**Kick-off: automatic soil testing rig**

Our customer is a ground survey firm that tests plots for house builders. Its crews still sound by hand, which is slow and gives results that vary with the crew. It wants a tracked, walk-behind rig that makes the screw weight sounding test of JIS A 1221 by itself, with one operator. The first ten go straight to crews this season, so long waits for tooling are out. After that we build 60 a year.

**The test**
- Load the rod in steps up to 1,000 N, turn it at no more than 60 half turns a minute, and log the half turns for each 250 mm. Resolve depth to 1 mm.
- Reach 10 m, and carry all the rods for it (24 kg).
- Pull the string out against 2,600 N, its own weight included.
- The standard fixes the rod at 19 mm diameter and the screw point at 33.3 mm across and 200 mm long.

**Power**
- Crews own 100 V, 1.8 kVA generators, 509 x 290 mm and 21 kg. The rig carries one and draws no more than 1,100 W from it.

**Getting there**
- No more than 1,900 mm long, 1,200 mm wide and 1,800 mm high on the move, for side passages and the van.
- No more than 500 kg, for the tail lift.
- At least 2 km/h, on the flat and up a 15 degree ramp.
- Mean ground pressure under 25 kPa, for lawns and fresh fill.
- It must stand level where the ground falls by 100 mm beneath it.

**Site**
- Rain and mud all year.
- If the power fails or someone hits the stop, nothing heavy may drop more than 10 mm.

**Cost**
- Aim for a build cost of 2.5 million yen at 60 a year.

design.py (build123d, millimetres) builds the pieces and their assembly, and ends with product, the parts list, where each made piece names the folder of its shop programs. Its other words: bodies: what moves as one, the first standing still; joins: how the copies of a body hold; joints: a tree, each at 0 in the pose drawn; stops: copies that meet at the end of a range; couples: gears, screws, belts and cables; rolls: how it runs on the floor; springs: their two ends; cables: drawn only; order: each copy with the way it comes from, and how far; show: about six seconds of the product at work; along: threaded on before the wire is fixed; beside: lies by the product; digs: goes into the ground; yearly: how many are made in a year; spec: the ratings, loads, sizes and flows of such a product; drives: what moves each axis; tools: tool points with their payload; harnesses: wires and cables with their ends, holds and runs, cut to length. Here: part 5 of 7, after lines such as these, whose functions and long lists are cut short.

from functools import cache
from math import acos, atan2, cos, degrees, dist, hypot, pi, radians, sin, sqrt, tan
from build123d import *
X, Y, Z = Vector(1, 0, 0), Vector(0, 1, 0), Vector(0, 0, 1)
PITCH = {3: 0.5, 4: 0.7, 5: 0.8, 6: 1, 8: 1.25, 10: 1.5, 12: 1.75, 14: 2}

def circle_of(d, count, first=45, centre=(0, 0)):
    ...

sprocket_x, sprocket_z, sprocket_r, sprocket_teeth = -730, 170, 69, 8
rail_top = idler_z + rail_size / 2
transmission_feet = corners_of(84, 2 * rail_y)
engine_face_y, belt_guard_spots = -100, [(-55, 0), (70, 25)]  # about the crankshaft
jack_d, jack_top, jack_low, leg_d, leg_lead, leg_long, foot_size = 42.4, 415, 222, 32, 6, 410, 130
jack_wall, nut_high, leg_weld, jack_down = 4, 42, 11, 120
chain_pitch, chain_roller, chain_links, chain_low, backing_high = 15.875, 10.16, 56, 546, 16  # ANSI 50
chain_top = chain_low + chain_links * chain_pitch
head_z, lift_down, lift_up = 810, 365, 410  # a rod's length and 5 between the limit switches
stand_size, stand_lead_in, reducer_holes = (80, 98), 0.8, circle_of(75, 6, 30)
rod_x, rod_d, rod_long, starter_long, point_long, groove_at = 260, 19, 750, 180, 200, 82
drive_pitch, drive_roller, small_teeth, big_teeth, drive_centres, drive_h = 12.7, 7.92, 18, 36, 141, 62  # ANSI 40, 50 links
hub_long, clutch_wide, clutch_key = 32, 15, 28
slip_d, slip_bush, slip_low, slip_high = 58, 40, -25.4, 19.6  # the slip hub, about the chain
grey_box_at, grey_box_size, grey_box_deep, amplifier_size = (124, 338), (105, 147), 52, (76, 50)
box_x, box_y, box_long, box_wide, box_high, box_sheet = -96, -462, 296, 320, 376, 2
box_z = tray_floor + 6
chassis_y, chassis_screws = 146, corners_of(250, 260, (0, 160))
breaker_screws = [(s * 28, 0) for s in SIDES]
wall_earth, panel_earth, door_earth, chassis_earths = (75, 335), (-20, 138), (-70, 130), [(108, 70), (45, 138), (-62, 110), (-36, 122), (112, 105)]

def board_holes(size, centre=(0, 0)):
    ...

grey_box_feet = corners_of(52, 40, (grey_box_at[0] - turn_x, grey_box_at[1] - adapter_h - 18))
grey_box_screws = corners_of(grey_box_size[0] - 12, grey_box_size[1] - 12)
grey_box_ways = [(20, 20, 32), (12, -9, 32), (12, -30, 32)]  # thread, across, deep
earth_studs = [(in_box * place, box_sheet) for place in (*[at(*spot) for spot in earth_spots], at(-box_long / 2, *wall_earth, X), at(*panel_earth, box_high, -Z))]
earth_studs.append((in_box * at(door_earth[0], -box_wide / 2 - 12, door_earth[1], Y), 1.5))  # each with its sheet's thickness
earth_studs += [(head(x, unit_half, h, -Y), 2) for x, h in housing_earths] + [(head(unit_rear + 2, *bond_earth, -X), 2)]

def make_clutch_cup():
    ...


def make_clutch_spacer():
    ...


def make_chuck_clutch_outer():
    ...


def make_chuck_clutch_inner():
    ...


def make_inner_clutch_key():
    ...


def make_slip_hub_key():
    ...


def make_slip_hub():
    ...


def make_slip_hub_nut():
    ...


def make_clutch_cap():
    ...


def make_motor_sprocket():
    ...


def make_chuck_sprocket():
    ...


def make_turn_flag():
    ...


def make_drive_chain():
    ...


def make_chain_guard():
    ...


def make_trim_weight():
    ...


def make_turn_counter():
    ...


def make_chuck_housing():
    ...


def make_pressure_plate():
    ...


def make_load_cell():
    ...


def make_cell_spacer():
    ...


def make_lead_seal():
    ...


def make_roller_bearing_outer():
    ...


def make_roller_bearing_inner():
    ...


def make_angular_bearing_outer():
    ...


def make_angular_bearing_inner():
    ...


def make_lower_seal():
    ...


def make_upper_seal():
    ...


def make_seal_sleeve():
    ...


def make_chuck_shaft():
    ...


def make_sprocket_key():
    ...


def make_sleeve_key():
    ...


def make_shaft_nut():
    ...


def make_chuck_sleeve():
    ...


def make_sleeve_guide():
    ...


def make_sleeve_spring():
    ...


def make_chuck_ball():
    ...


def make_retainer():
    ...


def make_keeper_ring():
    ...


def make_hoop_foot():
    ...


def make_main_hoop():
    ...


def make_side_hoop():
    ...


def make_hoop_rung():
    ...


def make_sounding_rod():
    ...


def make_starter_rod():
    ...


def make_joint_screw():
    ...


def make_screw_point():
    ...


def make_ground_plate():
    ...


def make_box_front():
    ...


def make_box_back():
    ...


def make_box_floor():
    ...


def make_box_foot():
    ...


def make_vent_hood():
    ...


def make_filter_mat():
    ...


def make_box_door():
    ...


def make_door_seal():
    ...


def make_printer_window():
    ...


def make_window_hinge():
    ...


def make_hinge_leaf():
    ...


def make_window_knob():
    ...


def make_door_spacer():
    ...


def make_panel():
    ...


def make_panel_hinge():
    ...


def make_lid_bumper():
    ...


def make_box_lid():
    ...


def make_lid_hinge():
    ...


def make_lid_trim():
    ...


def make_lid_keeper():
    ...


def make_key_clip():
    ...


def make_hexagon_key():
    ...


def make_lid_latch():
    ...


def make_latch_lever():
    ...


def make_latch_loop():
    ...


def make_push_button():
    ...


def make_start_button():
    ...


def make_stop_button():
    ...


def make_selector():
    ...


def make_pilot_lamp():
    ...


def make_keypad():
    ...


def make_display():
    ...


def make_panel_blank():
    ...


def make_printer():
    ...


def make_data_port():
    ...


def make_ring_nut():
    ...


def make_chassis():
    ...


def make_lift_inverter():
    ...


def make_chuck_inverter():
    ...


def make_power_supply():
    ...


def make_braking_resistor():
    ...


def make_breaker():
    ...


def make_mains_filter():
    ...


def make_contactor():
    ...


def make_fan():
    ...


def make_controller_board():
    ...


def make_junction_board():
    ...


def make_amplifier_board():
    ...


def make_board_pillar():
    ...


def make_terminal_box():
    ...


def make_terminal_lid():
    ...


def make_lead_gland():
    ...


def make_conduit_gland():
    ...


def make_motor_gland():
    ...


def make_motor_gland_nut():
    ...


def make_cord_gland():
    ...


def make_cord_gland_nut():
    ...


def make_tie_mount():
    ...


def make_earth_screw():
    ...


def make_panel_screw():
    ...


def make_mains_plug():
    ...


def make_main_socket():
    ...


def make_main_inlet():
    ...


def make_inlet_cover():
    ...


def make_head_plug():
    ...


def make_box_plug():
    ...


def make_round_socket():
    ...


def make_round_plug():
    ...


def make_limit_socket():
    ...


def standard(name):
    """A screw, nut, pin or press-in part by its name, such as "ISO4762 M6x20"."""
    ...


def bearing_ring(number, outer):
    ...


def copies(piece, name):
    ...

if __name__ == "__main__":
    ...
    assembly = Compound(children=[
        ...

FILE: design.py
        *copies(make_clutch_cup(), "Clutch cup"),  # Clutch cup
        *copies(make_clutch_spacer(), "Clutch spacer"),  # Clutch spacer
        *copies(make_chuck_clutch_outer(), "Chuck clutch outer"),  # Chuck clutch outer
        *copies(make_chuck_clutch_inner(), "Chuck clutch inner"),  # Chuck clutch inner
        *copies(make_inner_clutch_key(), "Inner clutch key"),  # Inner clutch key
        *copies(make_slip_hub_key(), "Slip hub key"),  # Slip hub key
        *copies(make_slip_hub(), "Slip hub"),  # Slip hub
        *copies(make_slip_hub_nut(), "Slip hub nut"),  # Slip hub nut
        *copies(make_clutch_cap(), "Clutch cap"),  # Clutch cap
        *copies(make_motor_sprocket(), "Motor sprocket"),  # Motor sprocket
        *copies(make_chuck_sprocket(), "Chuck sprocket"),  # Chuck sprocket
        *copies(make_turn_flag(), "Turn flag"),  # Turn flag
        *copies(make_drive_chain(), "Drive chain"),  # Drive chain
        *copies(make_chain_guard(), "Chain guard"),  # Chain guard
        *copies(make_trim_weight(), "Trim weight"),  # Trim weight
        *copies(make_turn_counter(), "Turn counter"),  # Turn counter
        *copies(make_chuck_housing(), "Chuck housing"),  # Chuck housing
        *copies(make_pressure_plate(), "Pressure plate"),  # Pressure plate
        *copies(make_load_cell(), "Load cell"),  # Load cell
        *copies(make_cell_spacer(), "Cell spacer"),  # Cell spacer
        *copies(make_lead_seal(), "Lead seal"),  # Lead seal
        *copies(make_roller_bearing_outer(), "Roller bearing outer"),  # Roller bearing outer
        *copies(make_roller_bearing_inner(), "Roller bearing inner"),  # Roller bearing inner
        *copies(make_angular_bearing_outer(), "Angular bearing outer"),  # Angular bearing outer
        *copies(make_angular_bearing_inner(), "Angular bearing inner"),  # Angular bearing inner
        *copies(make_lower_seal(), "Lower seal"),  # Lower seal
        *copies(make_upper_seal(), "Upper seal"),  # Upper seal
        *copies(make_seal_sleeve(), "Seal sleeve"),  # Seal sleeve
        *copies(make_chuck_shaft(), "Chuck shaft"),  # Chuck shaft
        *copies(make_sprocket_key(), "Sprocket key"),  # Sprocket key
        *copies(make_sleeve_key(), "Sleeve key"),  # Sleeve key
        *copies(make_shaft_nut(), "Shaft nut"),  # Shaft nut
        *copies(make_chuck_sleeve(), "Chuck sleeve"),  # Chuck sleeve
        *copies(make_sleeve_guide(), "Sleeve guide"),  # Sleeve guide
        *copies(make_sleeve_spring(), "Sleeve spring"),  # Sleeve spring
        *copies(make_chuck_ball(), "Chuck ball"),  # Chuck ball
        *copies(make_retainer(), "Retainer"),  # Retainer
        *copies(make_keeper_ring(), "Keeper ring"),  # Keeper ring
        *copies(make_hoop_foot(), "Hoop foot"),  # Hoop foot
        *copies(make_main_hoop(), "Main hoop"),  # Main hoop
        *copies(make_side_hoop(), "Side hoop"),  # Side hoop
        *copies(make_hoop_rung(), "Hoop rung"),  # Hoop rung
        *copies(make_sounding_rod(), "Sounding rod"),  # Sounding rod
        *copies(make_starter_rod(), "Starter rod"),  # Starter rod
        *copies(make_joint_screw(), "Joint screw"),  # Joint screw
        *copies(make_screw_point(), "Screw point"),  # Screw point
        *copies(make_ground_plate(), "Ground plate"),  # Ground plate
        *copies(make_box_front(), "Box front"),  # Box front
        *copies(make_box_back(), "Box back"),  # Box back
        *copies(make_box_floor(), "Box floor"),  # Box floor
        *copies(make_box_foot(), "Box foot"),  # Box foot
        *copies(make_vent_hood(), "Vent hood"),  # Vent hood
        *copies(make_filter_mat(), "Filter mat"),  # Filter mat
        *copies(make_box_door(), "Box door"),  # Box door
        *copies(make_door_seal(), "Door seal"),  # Door seal
        *copies(make_printer_window(), "Printer window"),  # Printer window
        *copies(make_window_hinge(), "Window hinge"),  # Window hinge
        *copies(make_hinge_leaf(), "Hinge leaf"),  # Hinge leaf
        *copies(make_window_knob(), "Window knob"),  # Window knob
        *copies(make_door_spacer(), "Door spacer"),  # Door spacer
        *copies(make_panel(), "Panel"),  # Panel
        *copies(make_panel_hinge(), "Panel hinge"),  # Panel hinge
        *copies(make_lid_bumper(), "Lid bumper"),  # Lid bumper
        *copies(make_box_lid(), "Box lid"),  # Box lid
        *copies(make_lid_hinge(), "Lid hinge"),  # Lid hinge
        *copies(make_lid_trim(), "Lid trim"),  # Lid trim
        *copies(make_lid_keeper(), "Lid keeper"),  # Lid keeper
        *copies(make_key_clip(), "Key clip"),  # Key clip
        *copies(make_hexagon_key(), "Hexagon key"),  # Hexagon key
        *copies(make_lid_latch(), "Lid latch"),  # Lid latch
        *copies(make_latch_lever(), "Latch lever"),  # Latch lever
        *copies(make_latch_loop(), "Latch loop"),  # Latch loop
        *copies(make_push_button(), "Push button"),  # Push button
        *copies(make_start_button(), "Start button"),  # Start button
        *copies(make_stop_button(), "Stop button"),  # Stop button
        *copies(make_selector(), "Selector"),  # Selector
        *copies(make_pilot_lamp(), "Pilot lamp"),  # Pilot lamp
        *copies(make_keypad(), "Keypad"),  # Keypad
        *copies(make_display(), "Display"),  # Display
        *copies(make_panel_blank(), "Panel blank"),  # Panel blank
        *copies(make_printer(), "Printer"),  # Printer
        *copies(make_data_port(), "Data port"),  # Data port
        *copies(make_ring_nut(), "Ring nut"),  # Ring nut
        *copies(make_chassis(), "Chassis"),  # Chassis
        *copies(make_lift_inverter(), "Lift inverter"),  # Lift inverter
        *copies(make_chuck_inverter(), "Chuck inverter"),  # Chuck inverter
        *copies(make_power_supply(), "Power supply"),  # Power supply
        *copies(make_braking_resistor(), "Braking resistor"),  # Braking resistor
        *copies(make_breaker(), "Breaker"),  # Breaker
        *copies(make_mains_filter(), "Mains filter"),  # Mains filter
        *copies(make_contactor(), "Contactor"),  # Contactor
        *copies(make_fan(), "Fan"),  # Fan
        *copies(make_controller_board(), "Controller board"),  # Controller board
        *copies(make_junction_board(), "Junction board"),  # Junction board
        *copies(make_amplifier_board(), "Amplifier board"),  # Amplifier board
        *copies(make_board_pillar(), "Board pillar"),  # Board pillar
        *copies(make_terminal_box(), "Terminal box"),  # Terminal box
        *copies(make_terminal_lid(), "Terminal lid"),  # Terminal lid
        *copies(make_lead_gland(), "Lead gland"),  # Lead gland
        *copies(make_conduit_gland(), "Conduit gland"),  # Conduit gland
        *copies(make_motor_gland(), "Motor gland"),  # Motor gland
        *copies(make_motor_gland_nut(), "Motor gland nut"),  # Motor gland nut
        *copies(make_cord_gland(), "Cord gland"),  # Cord gland
        *copies(make_cord_gland_nut(), "Cord gland nut"),  # Cord gland nut
        *copies(make_tie_mount(), "Tie mount"),  # Tie mount
        *copies(make_mains_plug(), "Mains plug"),  # Mains plug
        *copies(make_main_socket(), "Main socket"),  # Main socket
        *copies(make_main_inlet(), "Main inlet"),  # Main inlet
        *copies(make_inlet_cover(), "Inlet cover"),  # Inlet cover
        *copies(make_head_plug(), "Head plug"),  # Head plug
        *copies(make_box_plug(), "Box plug"),  # Box plug
        *copies(make_round_socket(), "Round socket"),  # Round socket
        *copies(make_round_plug(), "Round plug"),  # Round plug
        *copies(make_limit_socket(), "Limit socket"),  # Limit socket
        *copies(bearing_ring(6004, outer=False), "Idler bearing inner"),  # Idler bearing inner
        *copies(bearing_ring(6004, outer=True), "Idler bearing outer"),  # Idler bearing outer
        *copies(bearing_ring(6202, outer=False), "Wheel bearing inner"),  # Wheel bearing inner
        *copies(bearing_ring(6202, outer=True), "Wheel bearing outer"),  # Wheel bearing outer
        *copies(bearing_ring(6001, outer=False), "Gear bearing inner"),  # Gear bearing inner
        *copies(bearing_ring(6001, outer=True), "Gear bearing outer"),  # Gear bearing outer
        *copies(bearing_ring(6002, outer=False), "Case bearing inner"),  # Case bearing inner
        *copies(bearing_ring(6002, outer=True), "Case bearing outer"),  # Case bearing outer
        *copies(bearing_ring(6001, outer=False), "Cover bearing inner"),  # Cover bearing inner
        *copies(bearing_ring(6001, outer=True), "Cover bearing outer"),  # Cover bearing outer
        *copies(bearing_ring(6908, outer=False), "Stand bearing inner"),  # Stand bearing inner
        *copies(bearing_ring(6908, outer=True), "Stand bearing outer"),  # Stand bearing outer
        *copies(bearing_ring(6005, outer=False), "Pedestal bearing inner"),  # Pedestal bearing inner
        *copies(bearing_ring(6005, outer=True), "Pedestal bearing outer"),  # Pedestal bearing outer
        *copies(standard("ISO4026 M8x16"), "Slider screw"),  # Slider screw
        *copies(standard("ISO4032 M8"), "Rail nut"),  # Rail nut
        *copies(standard("ISO4017 M8x16"), "Rail screw"),  # Rail screw
        *copies(standard("ISO4017 M12x80"), "Tension bolt"),  # Tension bolt
        *copies(standard("ISO4032 M12"), "Tension nut"),  # Tension nut
        *copies(standard("ISO4017 M8x20"), "Axle bolt"),  # Axle bolt
        *copies(standard("ISO4017 M8x25"), "Idler bolt"),  # Idler bolt
        *copies(standard("ISO4017 M10x65"), "Transmission bolt"),  # Transmission bolt
        *copies(standard("ISO4017 M8x30"), "Engine bolt"),  # Engine bolt
        *copies(standard("ISO7040 M8"), "Engine nut"),  # Engine nut
        *copies(standard("ISO4017 M8x16"), "Foot bolt"),  # Foot bolt
        *copies(standard("ISO4017 M10x60"), "Deck bolt"),  # Deck bolt
        *copies(standard("ISO7040 M10"), "Deck nut"),  # Deck nut
        *copies(standard("ISO7380 M6x16"), "Console screw"),  # Console screw
        *copies(standard("ISO4017 M6x16"), "Guard screw"),  # Guard screw
        *copies(standard("ISO7040 M6"), "Guard nut"),  # Guard nut
        *copies(standard("ISO4017 M6x10"), "Belt guard screw"),  # Belt guard screw
        *copies(standard("ISO7380 M5x16"), "Saddle screw"),  # Saddle screw
        *copies(standard("ISO7040 M5"), "Saddle nut"),  # Saddle nut
        *copies(standard("ISO7089 M10"), "Jack washer"),  # Jack washer
        *copies(standard("ISO4017 M10x35"), "Jack bolt"),  # Jack bolt
        *copies(standard("ISO7040 M10"), "Jack lock nut"),  # Jack lock nut
        *copies(standard("ISO4762 M4x16"), "Keeper screw"),  # Keeper screw
        *copies(standard("ISO4017 M10x25"), "Tray bolt"),  # Tray bolt
        *copies(standard("ISO7040 M10"), "Tray nut"),  # Tray nut
        *copies(standard("ISO4762 M8x10"), "Tray stop"),  # Tray stop
        *copies(standard("ISO4017 M10x100"), "Base bolt"),  # Base bolt
        *copies(standard("ISO7040 M10"), "Base nut"),  # Base nut
        *copies(standard("ISO4017 M10x55"), "Clamp bolt"),  # Clamp bolt
        *copies(standard("DIN315 M10"), "Clamp nut"),  # Clamp nut
        *copies(standard("ISO4026 M6x12"), "Crossbar screw"),  # Crossbar screw
        *copies(standard("ISO4032 M10"), "Chain nut"),  # Chain nut
        *copies(standard("ISO4035 M12x1.5"), "Follower nut"),  # Follower nut
        *copies(standard("ISO4762 M10x30"), "Weight bolt"),  # Weight bolt
        *copies(standard("ISO4762 M5x30"), "Grab screw"),  # Grab screw
        *copies(standard("ISO10642 M6x25"), "Sunk handle screw"),  # Sunk handle screw
        *copies(standard("ISO4762 M6x16"), "Handle screw"),  # Handle screw
        *copies(standard("ISO4762 M8x16"), "Unit bolt"),  # Unit bolt
        *copies(standard("ISO7380 M6x16"), "Stand screw"),  # Stand screw
        *copies(standard("ISO10642 M6x20"), "Case screw"),  # Case screw
        *copies(standard("ISO7380 M5x12"), "Bulkhead screw"),  # Bulkhead screw
        *copies(standard("ISO4762 M5x16"), "Drive screw"),  # Drive screw
        *copies(standard("ISO7380 M5x20"), "Cover screw"),  # Cover screw
        *copies(standard("ISO2338 4x20"), "Cover dowel"),  # Cover dowel
        *copies(standard("ISO4762 M3x6"), "Encoder screw"),  # Encoder screw
        *copies(standard("ISO7380 M5x8"), "Bracket screw"),  # Bracket screw
        *copies(standard("ISO7380 M4x10"), "Housing screw"),  # Housing screw
        *copies(standard("ISO7380 M4x6"), "Hood screw"),  # Hood screw
        *copies(standard("ISO4762 M4x10"), "Socket screw"),  # Socket screw
        *copies(standard("ISO4762 M3x8"), "Flange screw"),  # Flange screw
        *copies(standard("CLINCH M4"), "Housing nut"),  # Housing nut
        *copies(standard("CLINCH M3"), "Flange nut"),  # Flange nut
        *copies(standard("ISO4762 M3x6"), "Junction screw"),  # Junction screw
        *copies(standard("ISO4017 M8x20"), "Spindle bolt"),  # Spindle bolt
        *copies(standard("ISO2338 6x18"), "Spindle dowel"),  # Spindle dowel
        *copies(standard("ISO4762 M6x20"), "Chuck bolt"),  # Chuck bolt
        *copies(standard("ISO4017 M6x16"), "Pedestal bolt"),  # Pedestal bolt
        *copies(standard("ISO4762 M6x16"), "Adapter screw"),  # Adapter screw
        *copies(standard("ISO4017 M8x25"), "Motor bolt"),  # Motor bolt
        *copies(standard("ISO4017 M8x20"), "Clutch bolt"),  # Clutch bolt
        *copies(standard("ISO4762 M5x25"), "Pressure screw"),  # Pressure screw
        *copies(standard("ISO2338 4x24"), "Retainer pin"),  # Retainer pin
        *copies(standard("ISO7380 M5x10"), "Chain guard screw"),  # Chain guard screw
        *copies(standard("ISO4017 M8x40"), "Trim bolt"),  # Trim bolt
        *copies(standard("ISO7380 M6x12"), "Hoop screw"),  # Hoop screw
        *copies(standard("ISO4762 M5x12"), "Terminal box screw"),  # Terminal box screw
        *copies(standard("ISO4762 M4x12"), "Terminal lid screw"),  # Terminal lid screw
        *copies(standard("ISO4762 M3x6"), "Amplifier screw"),  # Amplifier screw
        *copies(standard("STANDOFF M5x10"), "Chassis standoff"),  # Chassis standoff
        *copies(standard("ISO4762 M5x10"), "Chassis screw"),  # Chassis screw
        *copies(standard("ISO4762 M4x8"), "Unit screw"),  # Unit screw
        *copies(standard("STANDOFF M3x12"), "Board standoff"),  # Board standoff
        *copies(standard("ISO4762 M3x6"), "Controller screw"),  # Controller screw
        *copies(standard("STUD M4x12"), "Earth stud"),  # Earth stud
        *copies(standard("ISO4032 M4"), "Earth nut"),  # Earth nut
        *copies(make_earth_screw(), "Earth screw"),  # Earth screw
        *copies(standard("ISO4762 M4x30"), "Fan screw"),  # Fan screw
        *copies(make_panel_screw(), "Panel screw"),  # Panel screw
        *copies(standard("ISO7380 M4x16"), "Door screw"),  # Door screw
    ])


# ---- Bill of materials
def made(folder, material, finish, **more):
    return {"folder": folder, "material": material, "finish": finish, **more}


def bought(name, finish, grams, **more):
    return {"bought": name, "finish": finish, "grams": grams, **more}


def thread(is_male, d, start, end, pitch=None):
    return {"male": is_male, "d": d, "pitch": pitch or PITCH[d], "from": start, "to": end}


def male(d, start, end, pitch=None):
    return [thread(True, d, (0, 0, start), (0, 0, end), pitch)]


def female(d, spots, start, end, pitch=None):
    return [thread(False, d, (*spot, start), (*spot, end), pitch) for spot in spots]


def rod_threads(long):
    return female(14, [(0, 0)], 0, 24) + female(14, [(0, 0)], long, long - 20)


ORANGE, WHITE, RED, GREEN, BLUE, BLACK = "#f08014 paint", "#ecebe4 paint", "#cf1a2b paint", "#1c8f5e paint", "#1d2c5c paint", "#222222 paint"
GENERATOR = "portable inverter generator 100 V 1.8 kVA, 509 x 290"
GEARBOX = "crawler gearbox 20:1, 2 forward and 1 reverse, with side clutches and self-acting brake"
ENGINE = "four-stroke petrol motor 120 cc 2.6 kW with centrifugal clutch pulley"
JACK = "scaffold base jack 32 x 6, 410 long, with cupped handle nut"
LATCH = "stainless toggle latch 60 mm with wire loop"
pieces = {
    "Frame rail": made("frame_rail", "mild steel S235", BLACK),
    "Rail sleeve": made("rail_sleeve", "mild steel S235", BLACK),
    "Outrigger": made("outrigger", "mild steel S235", BLACK),
    "Frame post": made("frame_post", "mild steel S235", BLACK),
    "Front bearer": made("front_bearer", "mild steel S235", BLACK),
    "Engine bed": made("engine_bed", "mild steel S235", BLACK),
    "Outer fork": made("outer_fork", "mild steel S235", "#6f7272 paint"),
    "Inner fork": made("inner_fork", "mild steel S235", "#6f7272 paint"),
    "Tension lug": made("tension_lug", "mild steel S235", BLACK),
    "Idler slider": made("idler_slider", "steel C45", "zinc steel"),
    "Idler axle": made("idler_axle", "alloy steel 42CrMo4", "steel"),
    "Rocker axle": made("rocker_axle", "alloy steel 42CrMo4", "steel"),
    "Bearing spacer": made("bearing_spacer", "mild steel S235", "zinc steel"),
    "Rocker spacer": made("rocker_spacer", "mild steel S235", "zinc steel"),
    "Axle cap": made("axle_cap", "mild steel S235", "zinc steel"),
    "Rocker cap": made("rocker_cap", "mild steel S235", "zinc steel"),
    "Idler wheel": made("idler_wheel", "ductile iron", "#a9aba6 paint"),
    "Idler sleeve": made("idler_sleeve", "steel C45", "steel"),
    "Roller wheel": made("roller_wheel", "ductile iron", "#a9aba6 paint"),
    "Roller sleeve": made("roller_sleeve", "steel C45", "steel"),
    "Roller axle": made("roller_axle", "steel C45", "steel"),
    "Roller seal": bought("lip seal 15 x 30 x 7 with dust lip", "black rubber", 7, material="rubber NBR"),
    "Idler seal": bought("lip seal 25 x 42 x 7 with dust lip", "black rubber", 11, material="rubber NBR"),
    "Rocker plate": made("rocker_plate", "mild steel S235", RED),
    "Rocker tube": made("rocker_tube", "mild steel S235", RED),
    "Rocker bush": bought("wrapped bronze bush 25 x 28 x 20", "bronze", 20),
    "Grease nipple": bought("grease nipple DIN 71412 A M6", "zinc steel", 3, threads=male(6, 0, -5.5)),
    "Track sprocket": made("track_sprocket", "ductile iron", RED),
    "Sprocket cap": made("sprocket_cap", "mild steel S235", "zinc steel"),
    "Track": bought("rubber track 160 x 60 x 38 with steel cores", "#2b2a28 rubber", 9000, material="rubber NR"),
    "Transmission": bought(GEARBOX, "cast aluminium", 7500, threads=female(10, transmission_feet, rail_top - sprocket_z, rail_top - sprocket_z + 16)),
    "Drive axle": bought(GEARBOX, "steel", 2300, threads=female(8, [(0, 0)], 205, 185)),
    "Input pulley": bought(GEARBOX, "blackened steel", 2500),
    "Gearbox arm": bought(GEARBOX, "zinc steel", 30),
    "Engine": bought(ENGINE, "#3a3a3c paint", 12000, threads=[thread(False, 6, (x, engine_face_y, z), (x, engine_face_y + 14, z)) for x, z in belt_guard_spots]),
    "Fuel tank": bought(ENGINE, "#e9e7df paint", 900),
    "Recoil starter": bought(ENGINE, "black paint", 500),
    "Throttle arm": bought(ENGINE, "zinc steel", 30),
    "Engine pulley": bought(ENGINE, "blackened steel", 650),
    "Vee belt": bought("cogged raw-edge V-belt AX-30", "black rubber", 90, material="rubber CR"),
    "Guard pillar": bought("hexagon spacer M6 x 40, male and female", "zinc steel", 26, threads=male(6, 0, -10) + female(6, [(0, 0)], 40, 28)),
    "Belt guard": made("belt_guard", "steel DC01", BLACK),
    "Right handlebar": made("right_handlebar", "structural steel S355", GREEN),
    "Left handlebar": made("left_handlebar", "structural steel S355", GREEN),
    "Handlebar tie": made("handlebar_tie", "mild steel S235", GREEN),
    "Rivet nut": bought("flush rivet nut M6", "zinc steel", 4, threads=female(6, [(0, 0)], -4, -12)),
    "Handlebar foot": made("handlebar_foot", "mild steel S235", GREEN),
    "Grip": bought("rubber handle grip for 25.4 tube", "#333333 rubber", 60, material="rubber"),
    "Lever bracket": bought("side clutch lever with clamp and return spring", "black paint", 90),
    "Steering lever": bought("side clutch lever with clamp and return spring", "#55585a paint", 70),
    "Throttle bracket": bought("spring-return throttle lever with clamp", "black plastic", 55),
    "Throttle lever": bought("spring-return throttle lever with clamp", "black plastic", 25),
    "Gear bracket": bought("gear lever with clamp and detents, for a push-pull cable", "black paint", 55),
    "Gear lever": bought("gear lever with clamp and detents, for a push-pull cable", "#e8641b plastic", 90),
    "Engine stop": bought("latching engine stop switch with clamp for 25.4 tube, with lead", "#d81e2c plastic", 70),
    "Console": made("console", "mild steel S235", WHITE),
    "Cable clip": bought("steel P-clip for 5 mm cable", "zinc steel", 3),
    "Guard rod": made("guard_rod", "mild steel S235", WHITE),
    "Guard foot": made("guard_foot", "mild steel S235", WHITE),
    "Engine hood": made("engine_hood", "steel DC01", WHITE),
    "Cable saddle": bought("cable saddle clamp for 18 mm cable", "black plastic", 20),
    "Rest foot": made("rest_foot", "mild steel S235", WHITE),
    "Rest post": made("rest_post", "mild steel S235", WHITE),
    "Rest rung": made("rest_rung", "mild steel S235", WHITE),
    "Rest bar": made("rest_bar", "mild steel S235", WHITE),
    "Wing screw": bought("wing screw DIN 316 M8 x 12", "zinc steel", 20, threads=male(8, 0, -12)),
    "Deck plate": made("deck_plate", "mild steel S235", WHITE),
    "Deck side": made("deck_side", "structural steel S355", WHITE),
    "Deck cross": made("deck_cross", "mild steel S235", WHITE),
    "Base bearer": made("base_bearer", "mild steel S235", WHITE),
    "Nose tie": made("nose_tie", "mild steel S235", WHITE),
    "Deck sleeve": made("deck_sleeve", "mild steel S235", WHITE),
    "Deck nose": made("deck_nose", "mild steel S235", WHITE),
    "Deck shelf": made("deck_shelf", "mild steel S235", WHITE),
    "Shelf lug": made("shelf_lug", "mild steel S235", WHITE),
    "Eye plate": made("eye_plate", "mild steel S235", WHITE),
    "Lashing loop": made("lashing_loop", "mild steel S235", WHITE),
    "Ring post": made("ring_post", "mild steel S235", WHITE),
    "Pole ring": made("pole_ring", "mild steel S235", WHITE),
    "Jack lug": made("jack_lug", "mild steel S235", WHITE),
    "Tray lug": made("tray_lug", "mild steel S235", WHITE),
    "Tray arm": made("tray_arm", "mild steel S235", WHITE),
    "Rack hoop": made("rack_hoop", "mild steel S235", WHITE),
    "Rack rail": made("rack_rail", "mild steel S235", WHITE),
    "Bin side": made("bin_side", "steel DC01", WHITE),
    "Apron side": made("apron_side", "steel DC01", WHITE),
    "Bin floor": made("bin_floor", "steel DC01", WHITE),
    "Bin roof": made("bin_roof", "steel DC01", WHITE),
    "Bin apron": made("bin_apron", "steel DC01", WHITE),
    "Bin handle": made("bin_handle", "mild steel S235", WHITE),
    "Bin trim": bought("rubber edge trim for 1.5 mm sheet, 640 long", "#2e2e30 rubber", 50, material="rubber EPDM"),
    "Apron trim": bought("rubber edge trim for 1.5 mm sheet, 380 long", "#2e2e30 rubber", 30, material="rubber EPDM"),
    "Pocket side": made("pocket_side", "steel DC01", WHITE),
    "Pocket back": made("pocket_back", "steel DC01", WHITE),
    "Pocket front": made("pocket_front", "steel DC01", WHITE),
    "Jack tube": made("jack_tube", "mild steel S235", WHITE),
    "Jack ear": made("jack_ear", "mild steel S235", WHITE),
    "Jack leg": bought(JACK, "zinc steel", 2100, threads=male(leg_d, leg_weld, jack_low + jack_down, leg_lead)),
    "Jack nut": bought(JACK, "zinc steel", 350, threads=female(leg_d, [(0, 0)], 0, -nut_high, leg_lead)),
    "Jack keeper": made("jack_keeper", "mild steel S235", "zinc steel"),
    "Locking pin": bought("locking pin 8 x 70 with lanyard", "zinc steel", 35),
    "Generator tray": made("generator_tray", "mild steel S235", WHITE),
    "Box tray": made("box_tray", "mild steel S235", WHITE),
    "Strap hook": made("strap_hook", "mild steel S235", WHITE),
    "Tray chock": made("tray_chock", "mild steel S235", WHITE),
    "Generator": bought(GENERATOR, "#c4162c plastic", 18500),
    "Generator front": bought(GENERATOR, "#2c2d30 plastic", 1200),
    "Generator back": bought(GENERATOR, "#2c2d30 plastic", 1000),
    "Fuel cap": bought(GENERATOR, "black plastic", 50),
    "Starter grip": bought(GENERATOR, "#3b3c3e plastic", 60),
    "Engine switch": bought(GENERATOR, "#77787a plastic", 20),
    "Generator strap": bought("rubber tie-down strap 20 x 1000, stretched by half between its two knots", "#3a3a3a rubber", 120, material="rubber EPDM"),
    "Cross strap": bought("rubber tie-down strap 20 x 1100, stretched by half between its two knots", "#3a3a3a rubber", 130, material="rubber EPDM"),
    "Base tube": made("base_tube", "mild steel S235", ORANGE),
    "Crush sleeve": made("crush_sleeve", "mild steel S235", ORANGE),
    "Base tie": made("base_tie", "mild steel S235", ORANGE),
    "Base plate": made("base_plate", "mild steel S235", ORANGE),
    "Mast": made("mast", "structural steel S355", ORANGE, inside="blackened steel"),
    "Mast cap": made("mast_cap", "mild steel S235", ORANGE),
    "Mast rail": made("mast_rail", "structural steel S355", "steel"),
    "Crossbar": made("crossbar", "mild steel S235", ORANGE),
    "Chain backing": made("chain_backing", "mild steel S235", ORANGE),
    "Chain anchor": made("chain_anchor", "mild steel S235", ORANGE),
    "Limit dog": made("limit_dog", "mild steel S235", ORANGE),
    "Lift chain": bought("roller chain ANSI 50, 56 links, with two M10 anchor bolts", "blackened steel", 1050, threads=male(10, -14, -62) + male(10, chain_top - chain_low + 14, chain_top - chain_low + 62)),
    "Buffer": bought("rubber buffer 30 x 25 with M8 stud", "black rubber", 40, material="rubber NR", threads=male(8, 0, -14)),
    "Stop block": made("stop_block", "mild steel S235", ORANGE),
    "Base clamp": made("base_clamp", "mild steel S235", WHITE),
    "Eye bolt": bought("long eye bolt M10 x 170", "zinc steel", 160, threads=male(10, -40, -170)),
    "Beam side": made("beam_side", "mild steel S235", ORANGE),
    "Beam end": made("beam_end", "mild steel S235", ORANGE),
    "Beam web": made("beam_web", "mild steel S235", ORANGE),
    "Beam top": made("beam_top", "mild steel S235", ORANGE),
    "Carriage side": made("carriage_side", "mild steel S235", ORANGE),
    "Carriage front": made("carriage_front", "mild steel S235", ORANGE),
    "Carriage cap": made("carriage_cap", "mild steel S235", ORANGE),
    "Limit bracket": made("limit_bracket", "mild steel S235", ORANGE),
    "Buffer seat": made("buffer_seat", "mild steel S235", ORANGE),
    "Top buffer": bought("polyurethane buffer 16 x 25, 90 Shore A, with M5 stud", "black rubber", 9, material="TPU", threads=male(5, 0, -10)),
    "Follower stud": bought("sealed cam follower 30 x 14 with short eccentric stud M12, 0.6 throw", "steel", 55, threads=male(12, 5, 17, 1.5)),
    "Follower roller": bought("sealed cam follower 30 x 14 with short eccentric stud M12, 0.6 throw", "steel", 45),
    "Slide pad": made("slide_pad", "acetal (POM)", "white plastic"),
    "Pad shim": bought("shim ring DIN 988 12 x 18 x 0.5", "steel", 0.5),
    "Proximity switch": bought("inductive proximity switch M12, 4 mm range, 24 V NPN normally closed, with lock nut and lead", "nickel", 40, threads=male(12, 0, -28, 1)),
    "Side weight": made("side_weight", "mild steel S235", ORANGE),
    "Front weight": made("front_weight", "mild steel S235", ORANGE),
    "Weight handle": made("weight_handle", "stainless steel 304", "stainless steel"),
    "Carry handle": made("carry_handle", "mild steel S235", BLACK),
    "Handle backing": made("handle_backing", "mild steel S235", "zinc steel"),

    "Clamp block": made("clamp_block", "aluminium 6061-T6", "aluminium"),
    "Clamp knob": bought("knurled thumb screw M8 x 40 with collar", "#e0b030 plastic", 35, threads=male(8, -15, -40)),
    "Lift base": made("lift_base", "mild steel S235", ORANGE),
    "Gear case": made("gear_case", "aluminium 6061-T6", ORANGE),
    "Gear cover": made("gear_cover", "aluminium 6061-T6", ORANGE),
    "Lift motor": bought("induction motor 0.4 kW 200 V 1500 rpm, face B14 FT75, shaft 11 x 23, with 24 V spring brake and line-driver encoder", "#b9bcc0 paint", 9400, threads=female(5, circle_of(75, 4), 0, 12)),
    "Lift rotor": bought("induction motor 0.4 kW 200 V 1500 rpm, face B14 FT75, shaft 11 x 23, with 24 V spring brake and line-driver encoder", "steel", 85),
    "Motor pinion": made("motor_pinion", "steel C45", "steel"),
    "Idler gear": made("idler_gear", "steel C45", "steel"),
    "Idler pin": made("idler_pin", "steel C45", "steel"),
    "Idler collar": made("idler_collar", "steel C45", "steel"),
    "Idler shim": bought("support washer 12 x 17 x 2", "steel", 2),
    "Hollow gear": made("hollow_gear", "steel C45", "steel"),
    "Lift clutch outer": bought("one-way clutch bearing CSK15, 15 x 35 x 11, 17 N m", "steel", 45),
    "Lift clutch inner": bought("one-way clutch bearing CSK15, 15 x 35 x 11, 17 N m", "steel", 15),
    "Clutch shim": bought("support washer DIN 988 15 x 21 x 2", "steel", 3),
    "Transmission shaft": made("transmission_shaft", "alloy steel 42CrMo4", "steel"),
    "Shaft key": bought("parallel key DIN 6885 A 4 x 4 x 16", "steel", 2),
    "Reducer": bought("planetary reducer, size 90, 25:1, 200 N m, output shaft 25 x 42", "#55585c paint", 3700, threads=female(6, reducer_holes, 0, 13)),
    "Reducer input": bought("planetary reducer, size 90, 25:1, 200 N m, output shaft 25 x 42", "steel", 65),
    "Reducer output": bought("planetary reducer, size 90, 25:1, 200 N m, output shaft 25 x 42", "steel", 500),
    "Lift sprocket": made("lift_sprocket", "steel C45", "steel"),
    "Pulley stub": made("pulley_stub", "steel C45", "steel"),
    "Bearing stand": made("bearing_stand", "aluminium 6061-T6", "aluminium"),
    "Shaft pulley": bought("clamp-hub timing pulley 2GT, 60 teeth, bore 20", "aluminium", 30),
    "Encoder pulley": bought("clamp-hub timing pulley 2GT, 30 teeth, bore 6", "aluminium", 10),
    "Encoder belt": bought("timing belt 2GT 222 x 6", "black rubber", 3, material="rubber CR"),
    "Encoder bracket": made("encoder_bracket", "steel DC01", "zinc steel"),
    "Depth encoder": bought("rotary encoder 38 mm, 600 pulses, 24 V NPN, with lead", "black plastic", 90, threads=female(3, circle_of(30, 3, 90), 0, -6)),
    "Encoder shaft": bought("rotary encoder 38 mm, 600 pulses, 24 V NPN, with lead", "steel", 10),
    "Lift housing": made("lift_housing", "steel DC01", ORANGE),
    "Lift roof": made("lift_roof", "steel DC01", ORANGE),
    "Bulkhead": made("bulkhead", "steel DC01", "zinc steel"),
    "Bulkhead seal": bought("EPDM sponge edge seal for 2 mm sheet, 350 long", "black rubber", 8, material="foam"),
    "Lift shield": made("lift_shield", "steel DC01", ORANGE),
    "Vented hood": made("vented_hood", "steel DC01", ORANGE),
    "Roof grommet": bought("split rubber grommet for a 20 mm hole and a 5.5 mm cable", "black rubber", 2, material="rubber EPDM"),
    "Service plug": bought("rubber blanking grommet for a 36 mm hole", "#2e2e30 rubber", 10, material="rubber EPDM"),
    "Spindle plate": made("spindle_plate", "mild steel S235", ORANGE),
    "Motor pedestal": made("motor_pedestal", "aluminium 6061-T6", "aluminium"),
    "Motor adapter": made("motor_adapter", "aluminium 6061-T6", "aluminium"),
    "Adapter cleat": made("adapter_cleat", "aluminium 6061-T6", "aluminium"),
    "Chuck motor": bought("induction motor 0.4 kW 200 V with 30:1 gear head, output shaft 25 x 50", "#b9bcc0 paint", 10500, threads=[dict(male=False, d=5, pitch=0.8, to=[x, 50, h], **{"from": [x, 62, h]}) for x, h in grey_box_feet]),
    "Chuck motor shaft": bought("induction motor 0.4 kW 200 V with 30:1 gear head, output shaft 25 x 50", "steel", 460),
    "Clutch cup": made("clutch_cup", "alloy steel 42CrMo4", "steel"),
    "Clutch spacer": made("clutch_spacer", "steel C45", "steel"),
    "Chuck clutch outer": bought("one-way clutch bearing CSK25P with inner keyway, 25 x 52 x 15, 85 N m", "steel", 100),
    "Chuck clutch inner": bought("one-way clutch bearing CSK25P with inner keyway, 25 x 52 x 15, 85 N m", "steel", 40),
    "Inner clutch key": made("inner_clutch_key", "steel C45", "steel"),
    "Slip hub key": bought("parallel key DIN 6885 A 6 x 6 x 32", "steel", 9),
    "Slip hub": bought("friction torque limiter 58 x 45, bore 22, 20 to 100 N m, set to 75 N m: hub with lining and bush", "blackened steel", 380, threads=male(36, slip_low, -12, 1.5)),
    "Slip hub nut": bought("friction torque limiter 58 x 45: locking adjuster nut M36 x 1.5 with disc springs, pressure ring and lining", "blackened steel", 190, threads=female(36, [(0, 0)], -17, -24, 1.5)),
    "Clutch cap": made("clutch_cap", "mild steel S235", "zinc steel"),
    "Motor sprocket": made("motor_sprocket", "steel C45", "steel"),
    "Chuck sprocket": made("chuck_sprocket", "steel C45", "steel"),
    "Turn flag": made("turn_flag", "mild steel S235", "zinc steel"),
    "Drive chain": bought("roller chain ANSI 40, 50 links", "blackened steel", 400),
    "Chain guard": made("chain_guard", "steel DC01", ORANGE),
    "Trim weight": made("trim_weight", "mild steel S235", "zinc steel"),
    "Turn counter": bought("inductive proximity switch M12, 4 mm range, 24 V NPN, with lock nut and lead", "nickel", 40, threads=male(12, 0, -21, 1)),
    "Chuck housing": made("chuck_housing", "steel C45", "blackened steel"),
    "Pressure plate": made("pressure_plate", "steel C45", "zinc steel"),
    "Load cell": bought("washer load cell 5 kN, 62 x 44 x 16, 350 ohm bridge, with lead", "stainless steel", 150),
    "Cell spacer": made("cell_spacer", "steel C45", "steel"),
    "Lead seal": made("lead_seal", "rubber NBR", "black rubber"),
    "Roller bearing outer": bought("cylindrical roller bearing NU1007, 35 x 62 x 14", "steel", 120),
    "Roller bearing inner": bought("cylindrical roller bearing NU1007, 35 x 62 x 14", "steel", 50),
    "Angular bearing outer": bought("angular contact ball bearing 7007, 35 x 62 x 14", "steel", 105),
    "Angular bearing inner": bought("angular contact ball bearing 7007, 35 x 62 x 14", "steel", 50),
    "Lower seal": bought("lip seal 42 x 55 x 7", "black rubber", 12, material="rubber NBR"),
    "Upper seal": bought("lip seal 42 x 55 x 7", "black rubber", 12, material="rubber NBR"),
    "Seal sleeve": made("seal_sleeve", "steel C45", "steel"),
    "Chuck shaft": made("chuck_shaft", "alloy steel 42CrMo4", "blackened steel", threads=male(30, drive_h - hub_long - 12, drive_h - hub_long - 2.5, 1.5)),
    "Sprocket key": bought("parallel key DIN 6885 A 10 x 8 x 32", "steel", 19),
    "Sleeve key": bought("parallel key DIN 6885 A 5 x 5 x 10", "steel", 2),
    "Shaft nut": bought("self-locking bearing nut M30 x 1.5", "steel", 45, threads=female(30, [(0, 0)], 0, 9, 1.5)),
    "Chuck sleeve": made("chuck_sleeve", "case-hardening steel 16MnCr5", "blackened steel"),
    "Sleeve guide": made("sleeve_guide", "steel C45", "blackened steel"),
    "Sleeve spring": made("sleeve_spring", "spring steel", "steel"),
    "Chuck ball": {"bought": "BALL 11.5"},
    "Retainer": made("retainer", "alloy steel 42CrMo4", "blackened steel"),
    "Keeper ring": {"bought": "ORING 45x3"},
    "Hoop foot": made("hoop_foot", "mild steel S235", BLUE),
    "Main hoop": made("main_hoop", "mild steel S235", BLUE),
    "Side hoop": made("side_hoop", "mild steel S235", BLUE),
    "Hoop rung": made("hoop_rung", "mild steel S235", BLUE),
    "Sounding rod": made("sounding_rod", "alloy steel 42CrMo4", "steel", threads=rod_threads(rod_long)),
    "Starter rod": made("starter_rod", "alloy steel 42CrMo4", "steel", threads=rod_threads(starter_long)),
    "Joint screw": bought("stud M14 x 40, class 10.9", "blackened steel", 45, threads=male(14, -20, 20)),
    "Screw point": bought("screw point JIS A 1221, 33.3 x 200, forged and twisted, M14", "steel", 600, threads=male(14, point_long + 2, point_long + 20)),
    "Ground plate": made("ground_plate", "mild steel S235", "zinc steel"),
    "Box front": made("box_front", "steel DC01", ORANGE),
    "Box back": made("box_back", "steel DC01", ORANGE),
    "Box floor": made("box_floor", "steel DC01", ORANGE),
    "Box foot": {"bought": "FOOT 20x6"},
    "Vent hood": made("vent_hood", "steel DC01", ORANGE),
    "Filter mat": bought("self-adhesive open-cell filter foam, 20 ppi, 157 x 15", "#2a2a2a rubber", 1, material="foam"),
    "Box door": made("box_door", "steel DC01", ORANGE),
    "Door seal": bought("self-adhesive EPDM foam strip, 15 thick, squeezed to 10.5", "black rubber", 8, material="foam"),
    "Printer window": made("printer_window", "acrylic", "#5a2c1c plastic"),
    "Window hinge": bought("self-adhesive sprung plastic hinge 20 x 28", "black plastic", 1),
    "Hinge leaf": bought("self-adhesive sprung plastic hinge 20 x 28", "black plastic", 1),
    "Window knob": bought("self-adhesive plastic knob 12 x 10", "black plastic", 1),
    "Door spacer": made("door_spacer", "mild steel S235", ORANGE),
    "Panel": made("panel", "steel DC01", ORANGE),
    "Panel hinge": bought("weld-on lift-off case hinge 65 x 68, the leaf with three knuckles and a riveted pin", ORANGE, 75, material="mild steel S235"),
    "Lid bumper": {"bought": "FOOT 20x12"},
    "Box lid": made("box_lid", "steel DC01", ORANGE),
    "Lid hinge": bought("weld-on lift-off case hinge 65 x 30, the leaf with two open hooks", ORANGE, 40, material="mild steel S235"),
    "Lid trim": bought("rubber edge seal for 1.5 mm sheet, 1230 long", "#e07814 rubber", 45, material="rubber EPDM"),
    "Lid keeper": bought("stainless keeper for a toggle latch", "stainless steel", 12),
    "Key clip": bought("self-adhesive spring clip for an 8 mm tool", "stainless steel", 5),
    "Hexagon key": bought("hexagon key ISO 2936, 8 mm, for the weights", "nickel", 60),
    "Lid latch": bought(LATCH, "stainless steel", 20),
    "Latch lever": bought(LATCH, "stainless steel", 15),
    "Latch loop": bought(LATCH, "stainless steel", 10),
    "Push button": bought("push button 22 mm, 1 NO, 24 V, with clear boot", "#d8d3c2 plastic", 35, threads=male(22, 0, -16, 1)),
    "Start button": bought("green push button 22 mm, 1 NO, 24 V, with clear boot", "#62b58c plastic", 35, threads=male(22, 0, -16, 1)),
    "Stop button": bought("latching emergency stop button 22 mm, 1 NC, 24 V 3 A", "#d81e2c plastic", 50, threads=male(22, 0, -16, 1)),
    "Selector": bought("selector switch 22 mm, 2 positions, 24 V", "#c9c9c9 plastic", 40, threads=male(22, 0, -16, 1)),
    "Pilot lamp": bought("LED pilot lamp 22 mm, 24 V 0.4 W", "white plastic", 20, threads=male(22, 0, -16, 1)),
    "Keypad": bought("sealed snap-in keypad, 20 keys, I2C, 5 V", "#3a3a3c plastic", 90),
    "Display": bought("sealed snap-in display, 20 x 4, I2C, 5 V 0.5 W", "#5a2c1c plastic", 140),
    "Panel blank": bought("sealed snap-in cover for a 30 x 18 cut-out", "#c9c9c9 plastic", 6),
    "Printer": bought("snap-in thermal panel printer 58 mm, 24 V 12 W, serial", "#2c2c2e plastic", 280),
    "Data port": bought("USB host module for memory sticks, 5 V, serial line, for a 22 mm panel hole", "black plastic", 20, threads=male(22, 0, -16, 1)),
    "Ring nut": bought("ring nut M22 x 1", "black plastic", 2, threads=female(22, [(0, 0)], 0, 5, 1)),
    "Chassis": made("chassis", "mild steel S235", "zinc steel"),
    "Lift inverter": bought("vector inverter 0.4 kW, 100 V in, 200 V three-phase out, with brake chopper, brake relay, limit inputs and RS-485", "#303236 plastic", 900),
    "Chuck inverter": bought("inverter 0.4 kW, 100 V in, 200 V three-phase out, with over-torque trip and RS-485", "#303236 plastic", 900),
    "Power supply": bought("enclosed power supply 100 V to 24 V 2.5 A, fused", "#8d9296 plastic", 330),
    "Braking resistor": bought("aluminium-clad braking resistor 200 ohm 60 W", "aluminium", 180),
    "Breaker": bought("panel-mount earth leakage circuit breaker, 2 poles, 100 V 15 A 30 mA, with shrouded rear terminals", "#d9d9d4 plastic", 200, threads=female(4, breaker_screws, 0, -10)),
    "Mains filter": bought("mains filter 250 V 16 A", "nickel", 250),
    "Contactor": bought("contactor 18 A with auxiliary contact, coil 24 V 2.4 W", "#4a4c50 plastic", 380),
    "Fan": bought("fan 60 x 25, 24 V 2 W", "black plastic", 60),
    "Controller board": made("controller_board", "FR4", "green plastic"),
    "Junction board": made("junction_board", "FR4", "green plastic"),
    "Amplifier board": made("amplifier_board", "FR4", "green plastic"),
    "Board pillar": bought("hexagon spacer M3 x 8, male and female", "brass", 2, threads=male(3, 0, -6) + female(3, [(0, 0)], 8, 2)),
    "Terminal box": bought("die-cast terminal box 105 x 147 x 80, IP65, machined", "#9a9d9b paint", 520, threads=female(4, grey_box_screws, grey_box_deep, grey_box_deep - 12) + female(3, board_holes(amplifier_size, (0, 40)), 11, 4) + [dict(male=False, d=d, pitch=1.5, to=[x, -69.5, z], **{"from": [x, -73.5, z]}) for d, x, z in grey_box_ways]),
    "Terminal lid": bought("lid for die-cast terminal box 105 x 147", "#9a9d9b paint", 170),
    "Lead gland": bought("cable gland M12 x 1.5 for 4 mm cable", "nickel", 12, threads=male(12, 0, -6, 1.5)),
    "Conduit gland": bought("conduit fitting M20 x 1.5", "nickel", 30, threads=male(20, 0, -6, 1.5)),
    "Motor gland": bought("cable gland M12 x 1.5 for 6.5 mm cable", "black plastic", 5, threads=male(12, 0, -8, 1.5)),
    "Motor gland nut": bought("gland lock nut M12 x 1.5", "black plastic", 1, threads=female(12, [(0, 0)], 0, 5, 1.5)),
    "Cord gland": bought("cable gland M16 x 1.5 for 9 mm cord", "black plastic", 8, threads=male(16, 0, -8, 1.5)),
    "Cord gland nut": bought("gland lock nut M16 x 1.5", "black plastic", 2, threads=female(16, [(0, 0)], 0, 5, 1.5)),
    "Tie mount": bought("self-adhesive cable tie mount 19 x 19", "white plastic", 1),
    "Mains plug": bought("angled mains plug 125 V 15 A with earth", "#1f6b62 plastic", 45),
    "Main socket": bought("heavy-duty bulkhead housing 6B with lever, 24 female contacts and leading earth, 250 V 10 A", "#9a9d9b paint", 130),
    "Main inlet": bought("heavy-duty bulkhead housing 6B with lever, 24 male contacts and leading earth, 250 V 10 A", "#9a9d9b paint", 130),
    "Inlet cover": bought("protection cover for a 6B housing, with cord", "#b9b2a8 plastic", 25),
    "Head plug": bought("heavy-duty hood 6B, top entry with screen gland, 24 female contacts and leading earth, 250 V 10 A", "#a7aaa9 paint", 220),
    "Box plug": bought("heavy-duty hood 6B, side entry with screen gland, 24 male contacts and leading earth, 250 V 10 A", "#a7aaa9 paint", 220),
    "Round socket": bought("hybrid flange socket M23, IP67, female crimp contacts: 4 power 630 V, leading earth, 8 signal 50 V behind a barrier", "black plastic", 50),
    "Round plug": bought("hybrid plug M23, IP67, male crimp contacts: 4 power 630 V, leading earth, 8 signal 50 V behind a barrier, with conduit adapter", "chrome", 110),
    "Limit socket": bought("panel socket M12, 4 contacts, IP67, thread M16 x 1.5", "nickel", 18, threads=male(16, 0, -8, 1.5)),
    "Idler bearing inner": {"bought": "BEARING 6004"},
    "Idler bearing outer": {"bought": "BEARING 6004"},
    "Wheel bearing inner": {"bought": "BEARING 6202"},
    "Wheel bearing outer": {"bought": "BEARING 6202"},
    "Gear bearing inner": {"bought": "BEARING 6001"},
    "Gear bearing outer": {"bought": "BEARING 6001"},
    "Case bearing inner": {"bought": "BEARING 6002"},
    "Case bearing outer": {"bought": "BEARING 6002"},
    "Cover bearing inner": {"bought": "BEARING 6001"},
    "Cover bearing outer": {"bought": "BEARING 6001"},
    "Stand bearing inner": bought("sealed ball bearing 6908, 40 x 62 x 12", "steel", 45),
    "Stand bearing outer": bought("sealed ball bearing 6908, 40 x 62 x 12", "steel", 67),
    "Pedestal bearing inner": {"bought": "BEARING 6005"},
    "Pedestal bearing outer": {"bought": "BEARING 6005"},
    "Slider screw": {"bought": "ISO4026 M8x16"},
    "Rail nut": {"bought": "ISO4032 M8"},
    "Rail screw": {"bought": "ISO4017 M8x16"},
    "Tension bolt": {"bought": "ISO4017 M12x80"},
    "Tension nut": {"bought": "ISO4032 M12"},
    "Axle bolt": {"bought": "ISO4017 M8x20"},
    "Idler bolt": {"bought": "ISO4017 M8x25"},
    "Transmission bolt": {"bought": "ISO4017 M10x65"},
    "Engine bolt": {"bought": "ISO4017 M8x30"},
    "Engine nut": {"bought": "ISO7040 M8"},
    "Foot bolt": {"bought": "ISO4017 M8x16"},
    "Deck bolt": {"bought": "ISO4017 M10x60"},
    "Deck nut": {"bought": "ISO7040 M10"},
    "Console screw": {"bought": "ISO7380 M6x16"},
    "Guard screw": {"bought": "ISO4017 M6x16"},
    "Guard nut": {"bought": "ISO7040 M6"},
    "Belt guard screw": {"bought": "ISO4017 M6x10"},
    "Saddle screw": {"bought": "ISO7380 M5x16"},
    "Saddle nut": {"bought": "ISO7040 M5"},
    "Jack washer": {"bought": "ISO7089 M10"},
    "Jack bolt": {"bought": "ISO4017 M10x35"},
    "Jack lock nut": {"bought": "ISO7040 M10"},
    "Keeper screw": {"bought": "ISO4762 M4x16"},
    "Tray bolt": {"bought": "ISO4017 M10x25"},
    "Tray nut": {"bought": "ISO7040 M10"},
    "Tray stop": {"bought": "ISO4762 M8x10"},
    "Base bolt": {"bought": "ISO4017 M10x100"},
    "Base nut": {"bought": "ISO7040 M10"},
    "Clamp bolt": {"bought": "ISO4017 M10x55"},
    "Clamp nut": {"bought": "DIN315 M10"},
    "Crossbar screw": {"bought": "ISO4026 M6x12"},
    "Chain nut": {"bought": "ISO4032 M10"},
    "Follower nut": {"bought": "ISO4035 M12x1.5"},
    "Weight bolt": {"bought": "ISO4762 M10x30"},
    "Grab screw": {"bought": "ISO4762 M5x30"},
    "Sunk handle screw": {"bought": "ISO10642 M6x25"},
    "Handle screw": {"bought": "ISO4762 M6x16"},
    "Unit bolt": {"bought": "ISO4762 M8x16"},
    "Stand screw": {"bought": "ISO7380 M6x16"},
    "Case screw": {"bought": "ISO10642 M6x20"},
    "Bulkhead screw": {"bought": "ISO7380 M5x12"},
    "Drive screw": {"bought": "ISO4762 M5x16"},
    "Cover screw": {"bought": "ISO7380 M5x20"},
    "Cover dowel": {"bought": "ISO2338 4x20"},
    "Encoder screw": {"bought": "ISO4762 M3x6"},
    "Bracket screw": {"bought": "ISO7380 M5x8"},
    "Housing screw": {"bought": "ISO7380 M4x10"},
    "Hood screw": {"bought": "ISO7380 M4x6"},
    "Socket screw": {"bought": "ISO4762 M4x10"},
    "Flange screw": {"bought": "ISO4762 M3x8"},
    "Housing nut": {"bought": "CLINCH M4"},
    "Flange nut": {"bought": "CLINCH M3"},
    "Junction screw": {"bought": "ISO4762 M3x6"},
    "Spindle bolt": {"bought": "ISO4017 M8x20"},
    "Spindle dowel": {"bought": "ISO2338 6x18"},
    "Chuck bolt": {"bought": "ISO4762 M6x20"},
    "Pedestal bolt": {"bought": "ISO4017 M6x16"},
    "Adapter screw": {"bought": "ISO4762 M6x16"},
    "Motor bolt": {"bought": "ISO4017 M8x25"},
    "Clutch bolt": {"bought": "ISO4017 M8x20"},
    "Pressure screw": {"bought": "ISO4762 M5x25"},
    "Retainer pin": {"bought": "ISO2338 4x24"},
    "Chain guard screw": {"bought": "ISO7380 M5x10"},
    "Trim bolt": {"bought": "ISO4017 M8x40"},
    "Hoop screw": {"bought": "ISO7380 M6x12"},
    "Terminal box screw": {"bought": "ISO4762 M5x12"},
    "Terminal lid screw": {"bought": "ISO4762 M4x12"},
    "Amplifier screw": {"bought": "ISO4762 M3x6"},
    "Chassis standoff": {"bought": "STANDOFF M5x10"},
    "Chassis screw": {"bought": "ISO4762 M5x10"},
    "Unit screw": {"bought": "ISO4762 M4x8"},
    "Board standoff": {"bought": "STANDOFF M3x12"},
    "Controller screw": {"bought": "ISO4762 M3x6"},
    "Earth stud": {"bought": "STUD M4x12"},
    "Earth nut": {"bought": "ISO4032 M4"},
    "Earth screw": bought("earth terminal screw M4 x 10 with captive toothed lock washer", "zinc steel", 2, threads=male(4, 0, -9.2)),
    "Fan screw": {"bought": "ISO4762 M4x30"},
    "Panel screw": bought("button head shoulder screw M4 x 6, shoulder 6 x 3", "stainless steel", 2, threads=male(4, -3, -9)),
    "Door screw": {"bought": "ISO7380 M4x16"},
}


# ---- Wiring
HEAD_LINES, SPEED_LINES = "+24H GND RELEASE BRAKE DEPTHA DEPTHB UPPER LOWER LOAD LOADRET TURN LOOP", "MOTORA MOTORAN MOTORB MOTORBN"  # pair by pair
ROTATION = "+24V GND TURN LOAD LOADRET"
PINS = {  # the nets on each board's sockets, from pin 1 on
    "Controller board": {"J1": "+24IN GND", "J2": HEAD_LINES, "J3": "KEY1 KEY2 KEY3 KEY4 KEY5 KEY6 START MODE GND LOOP STOP STOP RUN LAMP1 LAMP2 +24H", "J4": "+5V GND SCL SDA +5V GND SCL SDA",
                         "J5": "+24H GND PRINT +5V TX1 RX1 GND", "J6": "BUSA BUSB GND", "J7": "RUN GND STOP RUN", "J8": "+24H GND", "J10": "GND UPPER LOWER RUN RELEASE"},
    "Junction board": {"J1": f"{HEAD_LINES} {SPEED_LINES}", "J2": f"+24V GND {SPEED_LINES} RELEASE BRAKE", "J3": "+24V GND DEPTHA DEPTHB", "J4": "+24V LOWER GND UPPER -", "J5": f"{ROTATION} LOOPFEED LOOP"},
    "Amplifier board": {"J1": ROTATION, "J2": "EXC GND SIGP SIGN", "J3": "+24V GND TURN"}}


def boxed(x, y, h):
    return Vector(box_x + x, box_y + y, box_z + h)


def headed(x, y, h):
    return Vector(x, y, head_z + h)


def socket(board, ref, **more):
    return {"board": f"{board} board-1", "ref": ref, **more}


def terminal(copy, point, out, row=X, pitch=5, by="ferrule"):
    return {"on": copy, "by": by, "at": point, "out": out, "row": row, "pitch": pitch}


def lead(copy, point, out):
    return {"on": copy, "by": "lead", "at": point, "out": out}


def earth(number, out):
    place, sheet = earth_studs[number - 1]
    return {"on": f"Earth stud-{number}", "by": "ring M4", "at": (place * Pos(0, 0, sheet)).position, "out": out, "row": place.z_axis.direction}


def chassis_earth(number, out):
    x, h = chassis_earths[number - 1]
    return {"on": f"Earth screw-{number}", "by": "ring M4", "at": boxed(x, chassis_y, h), "out": out, "row": -Y}
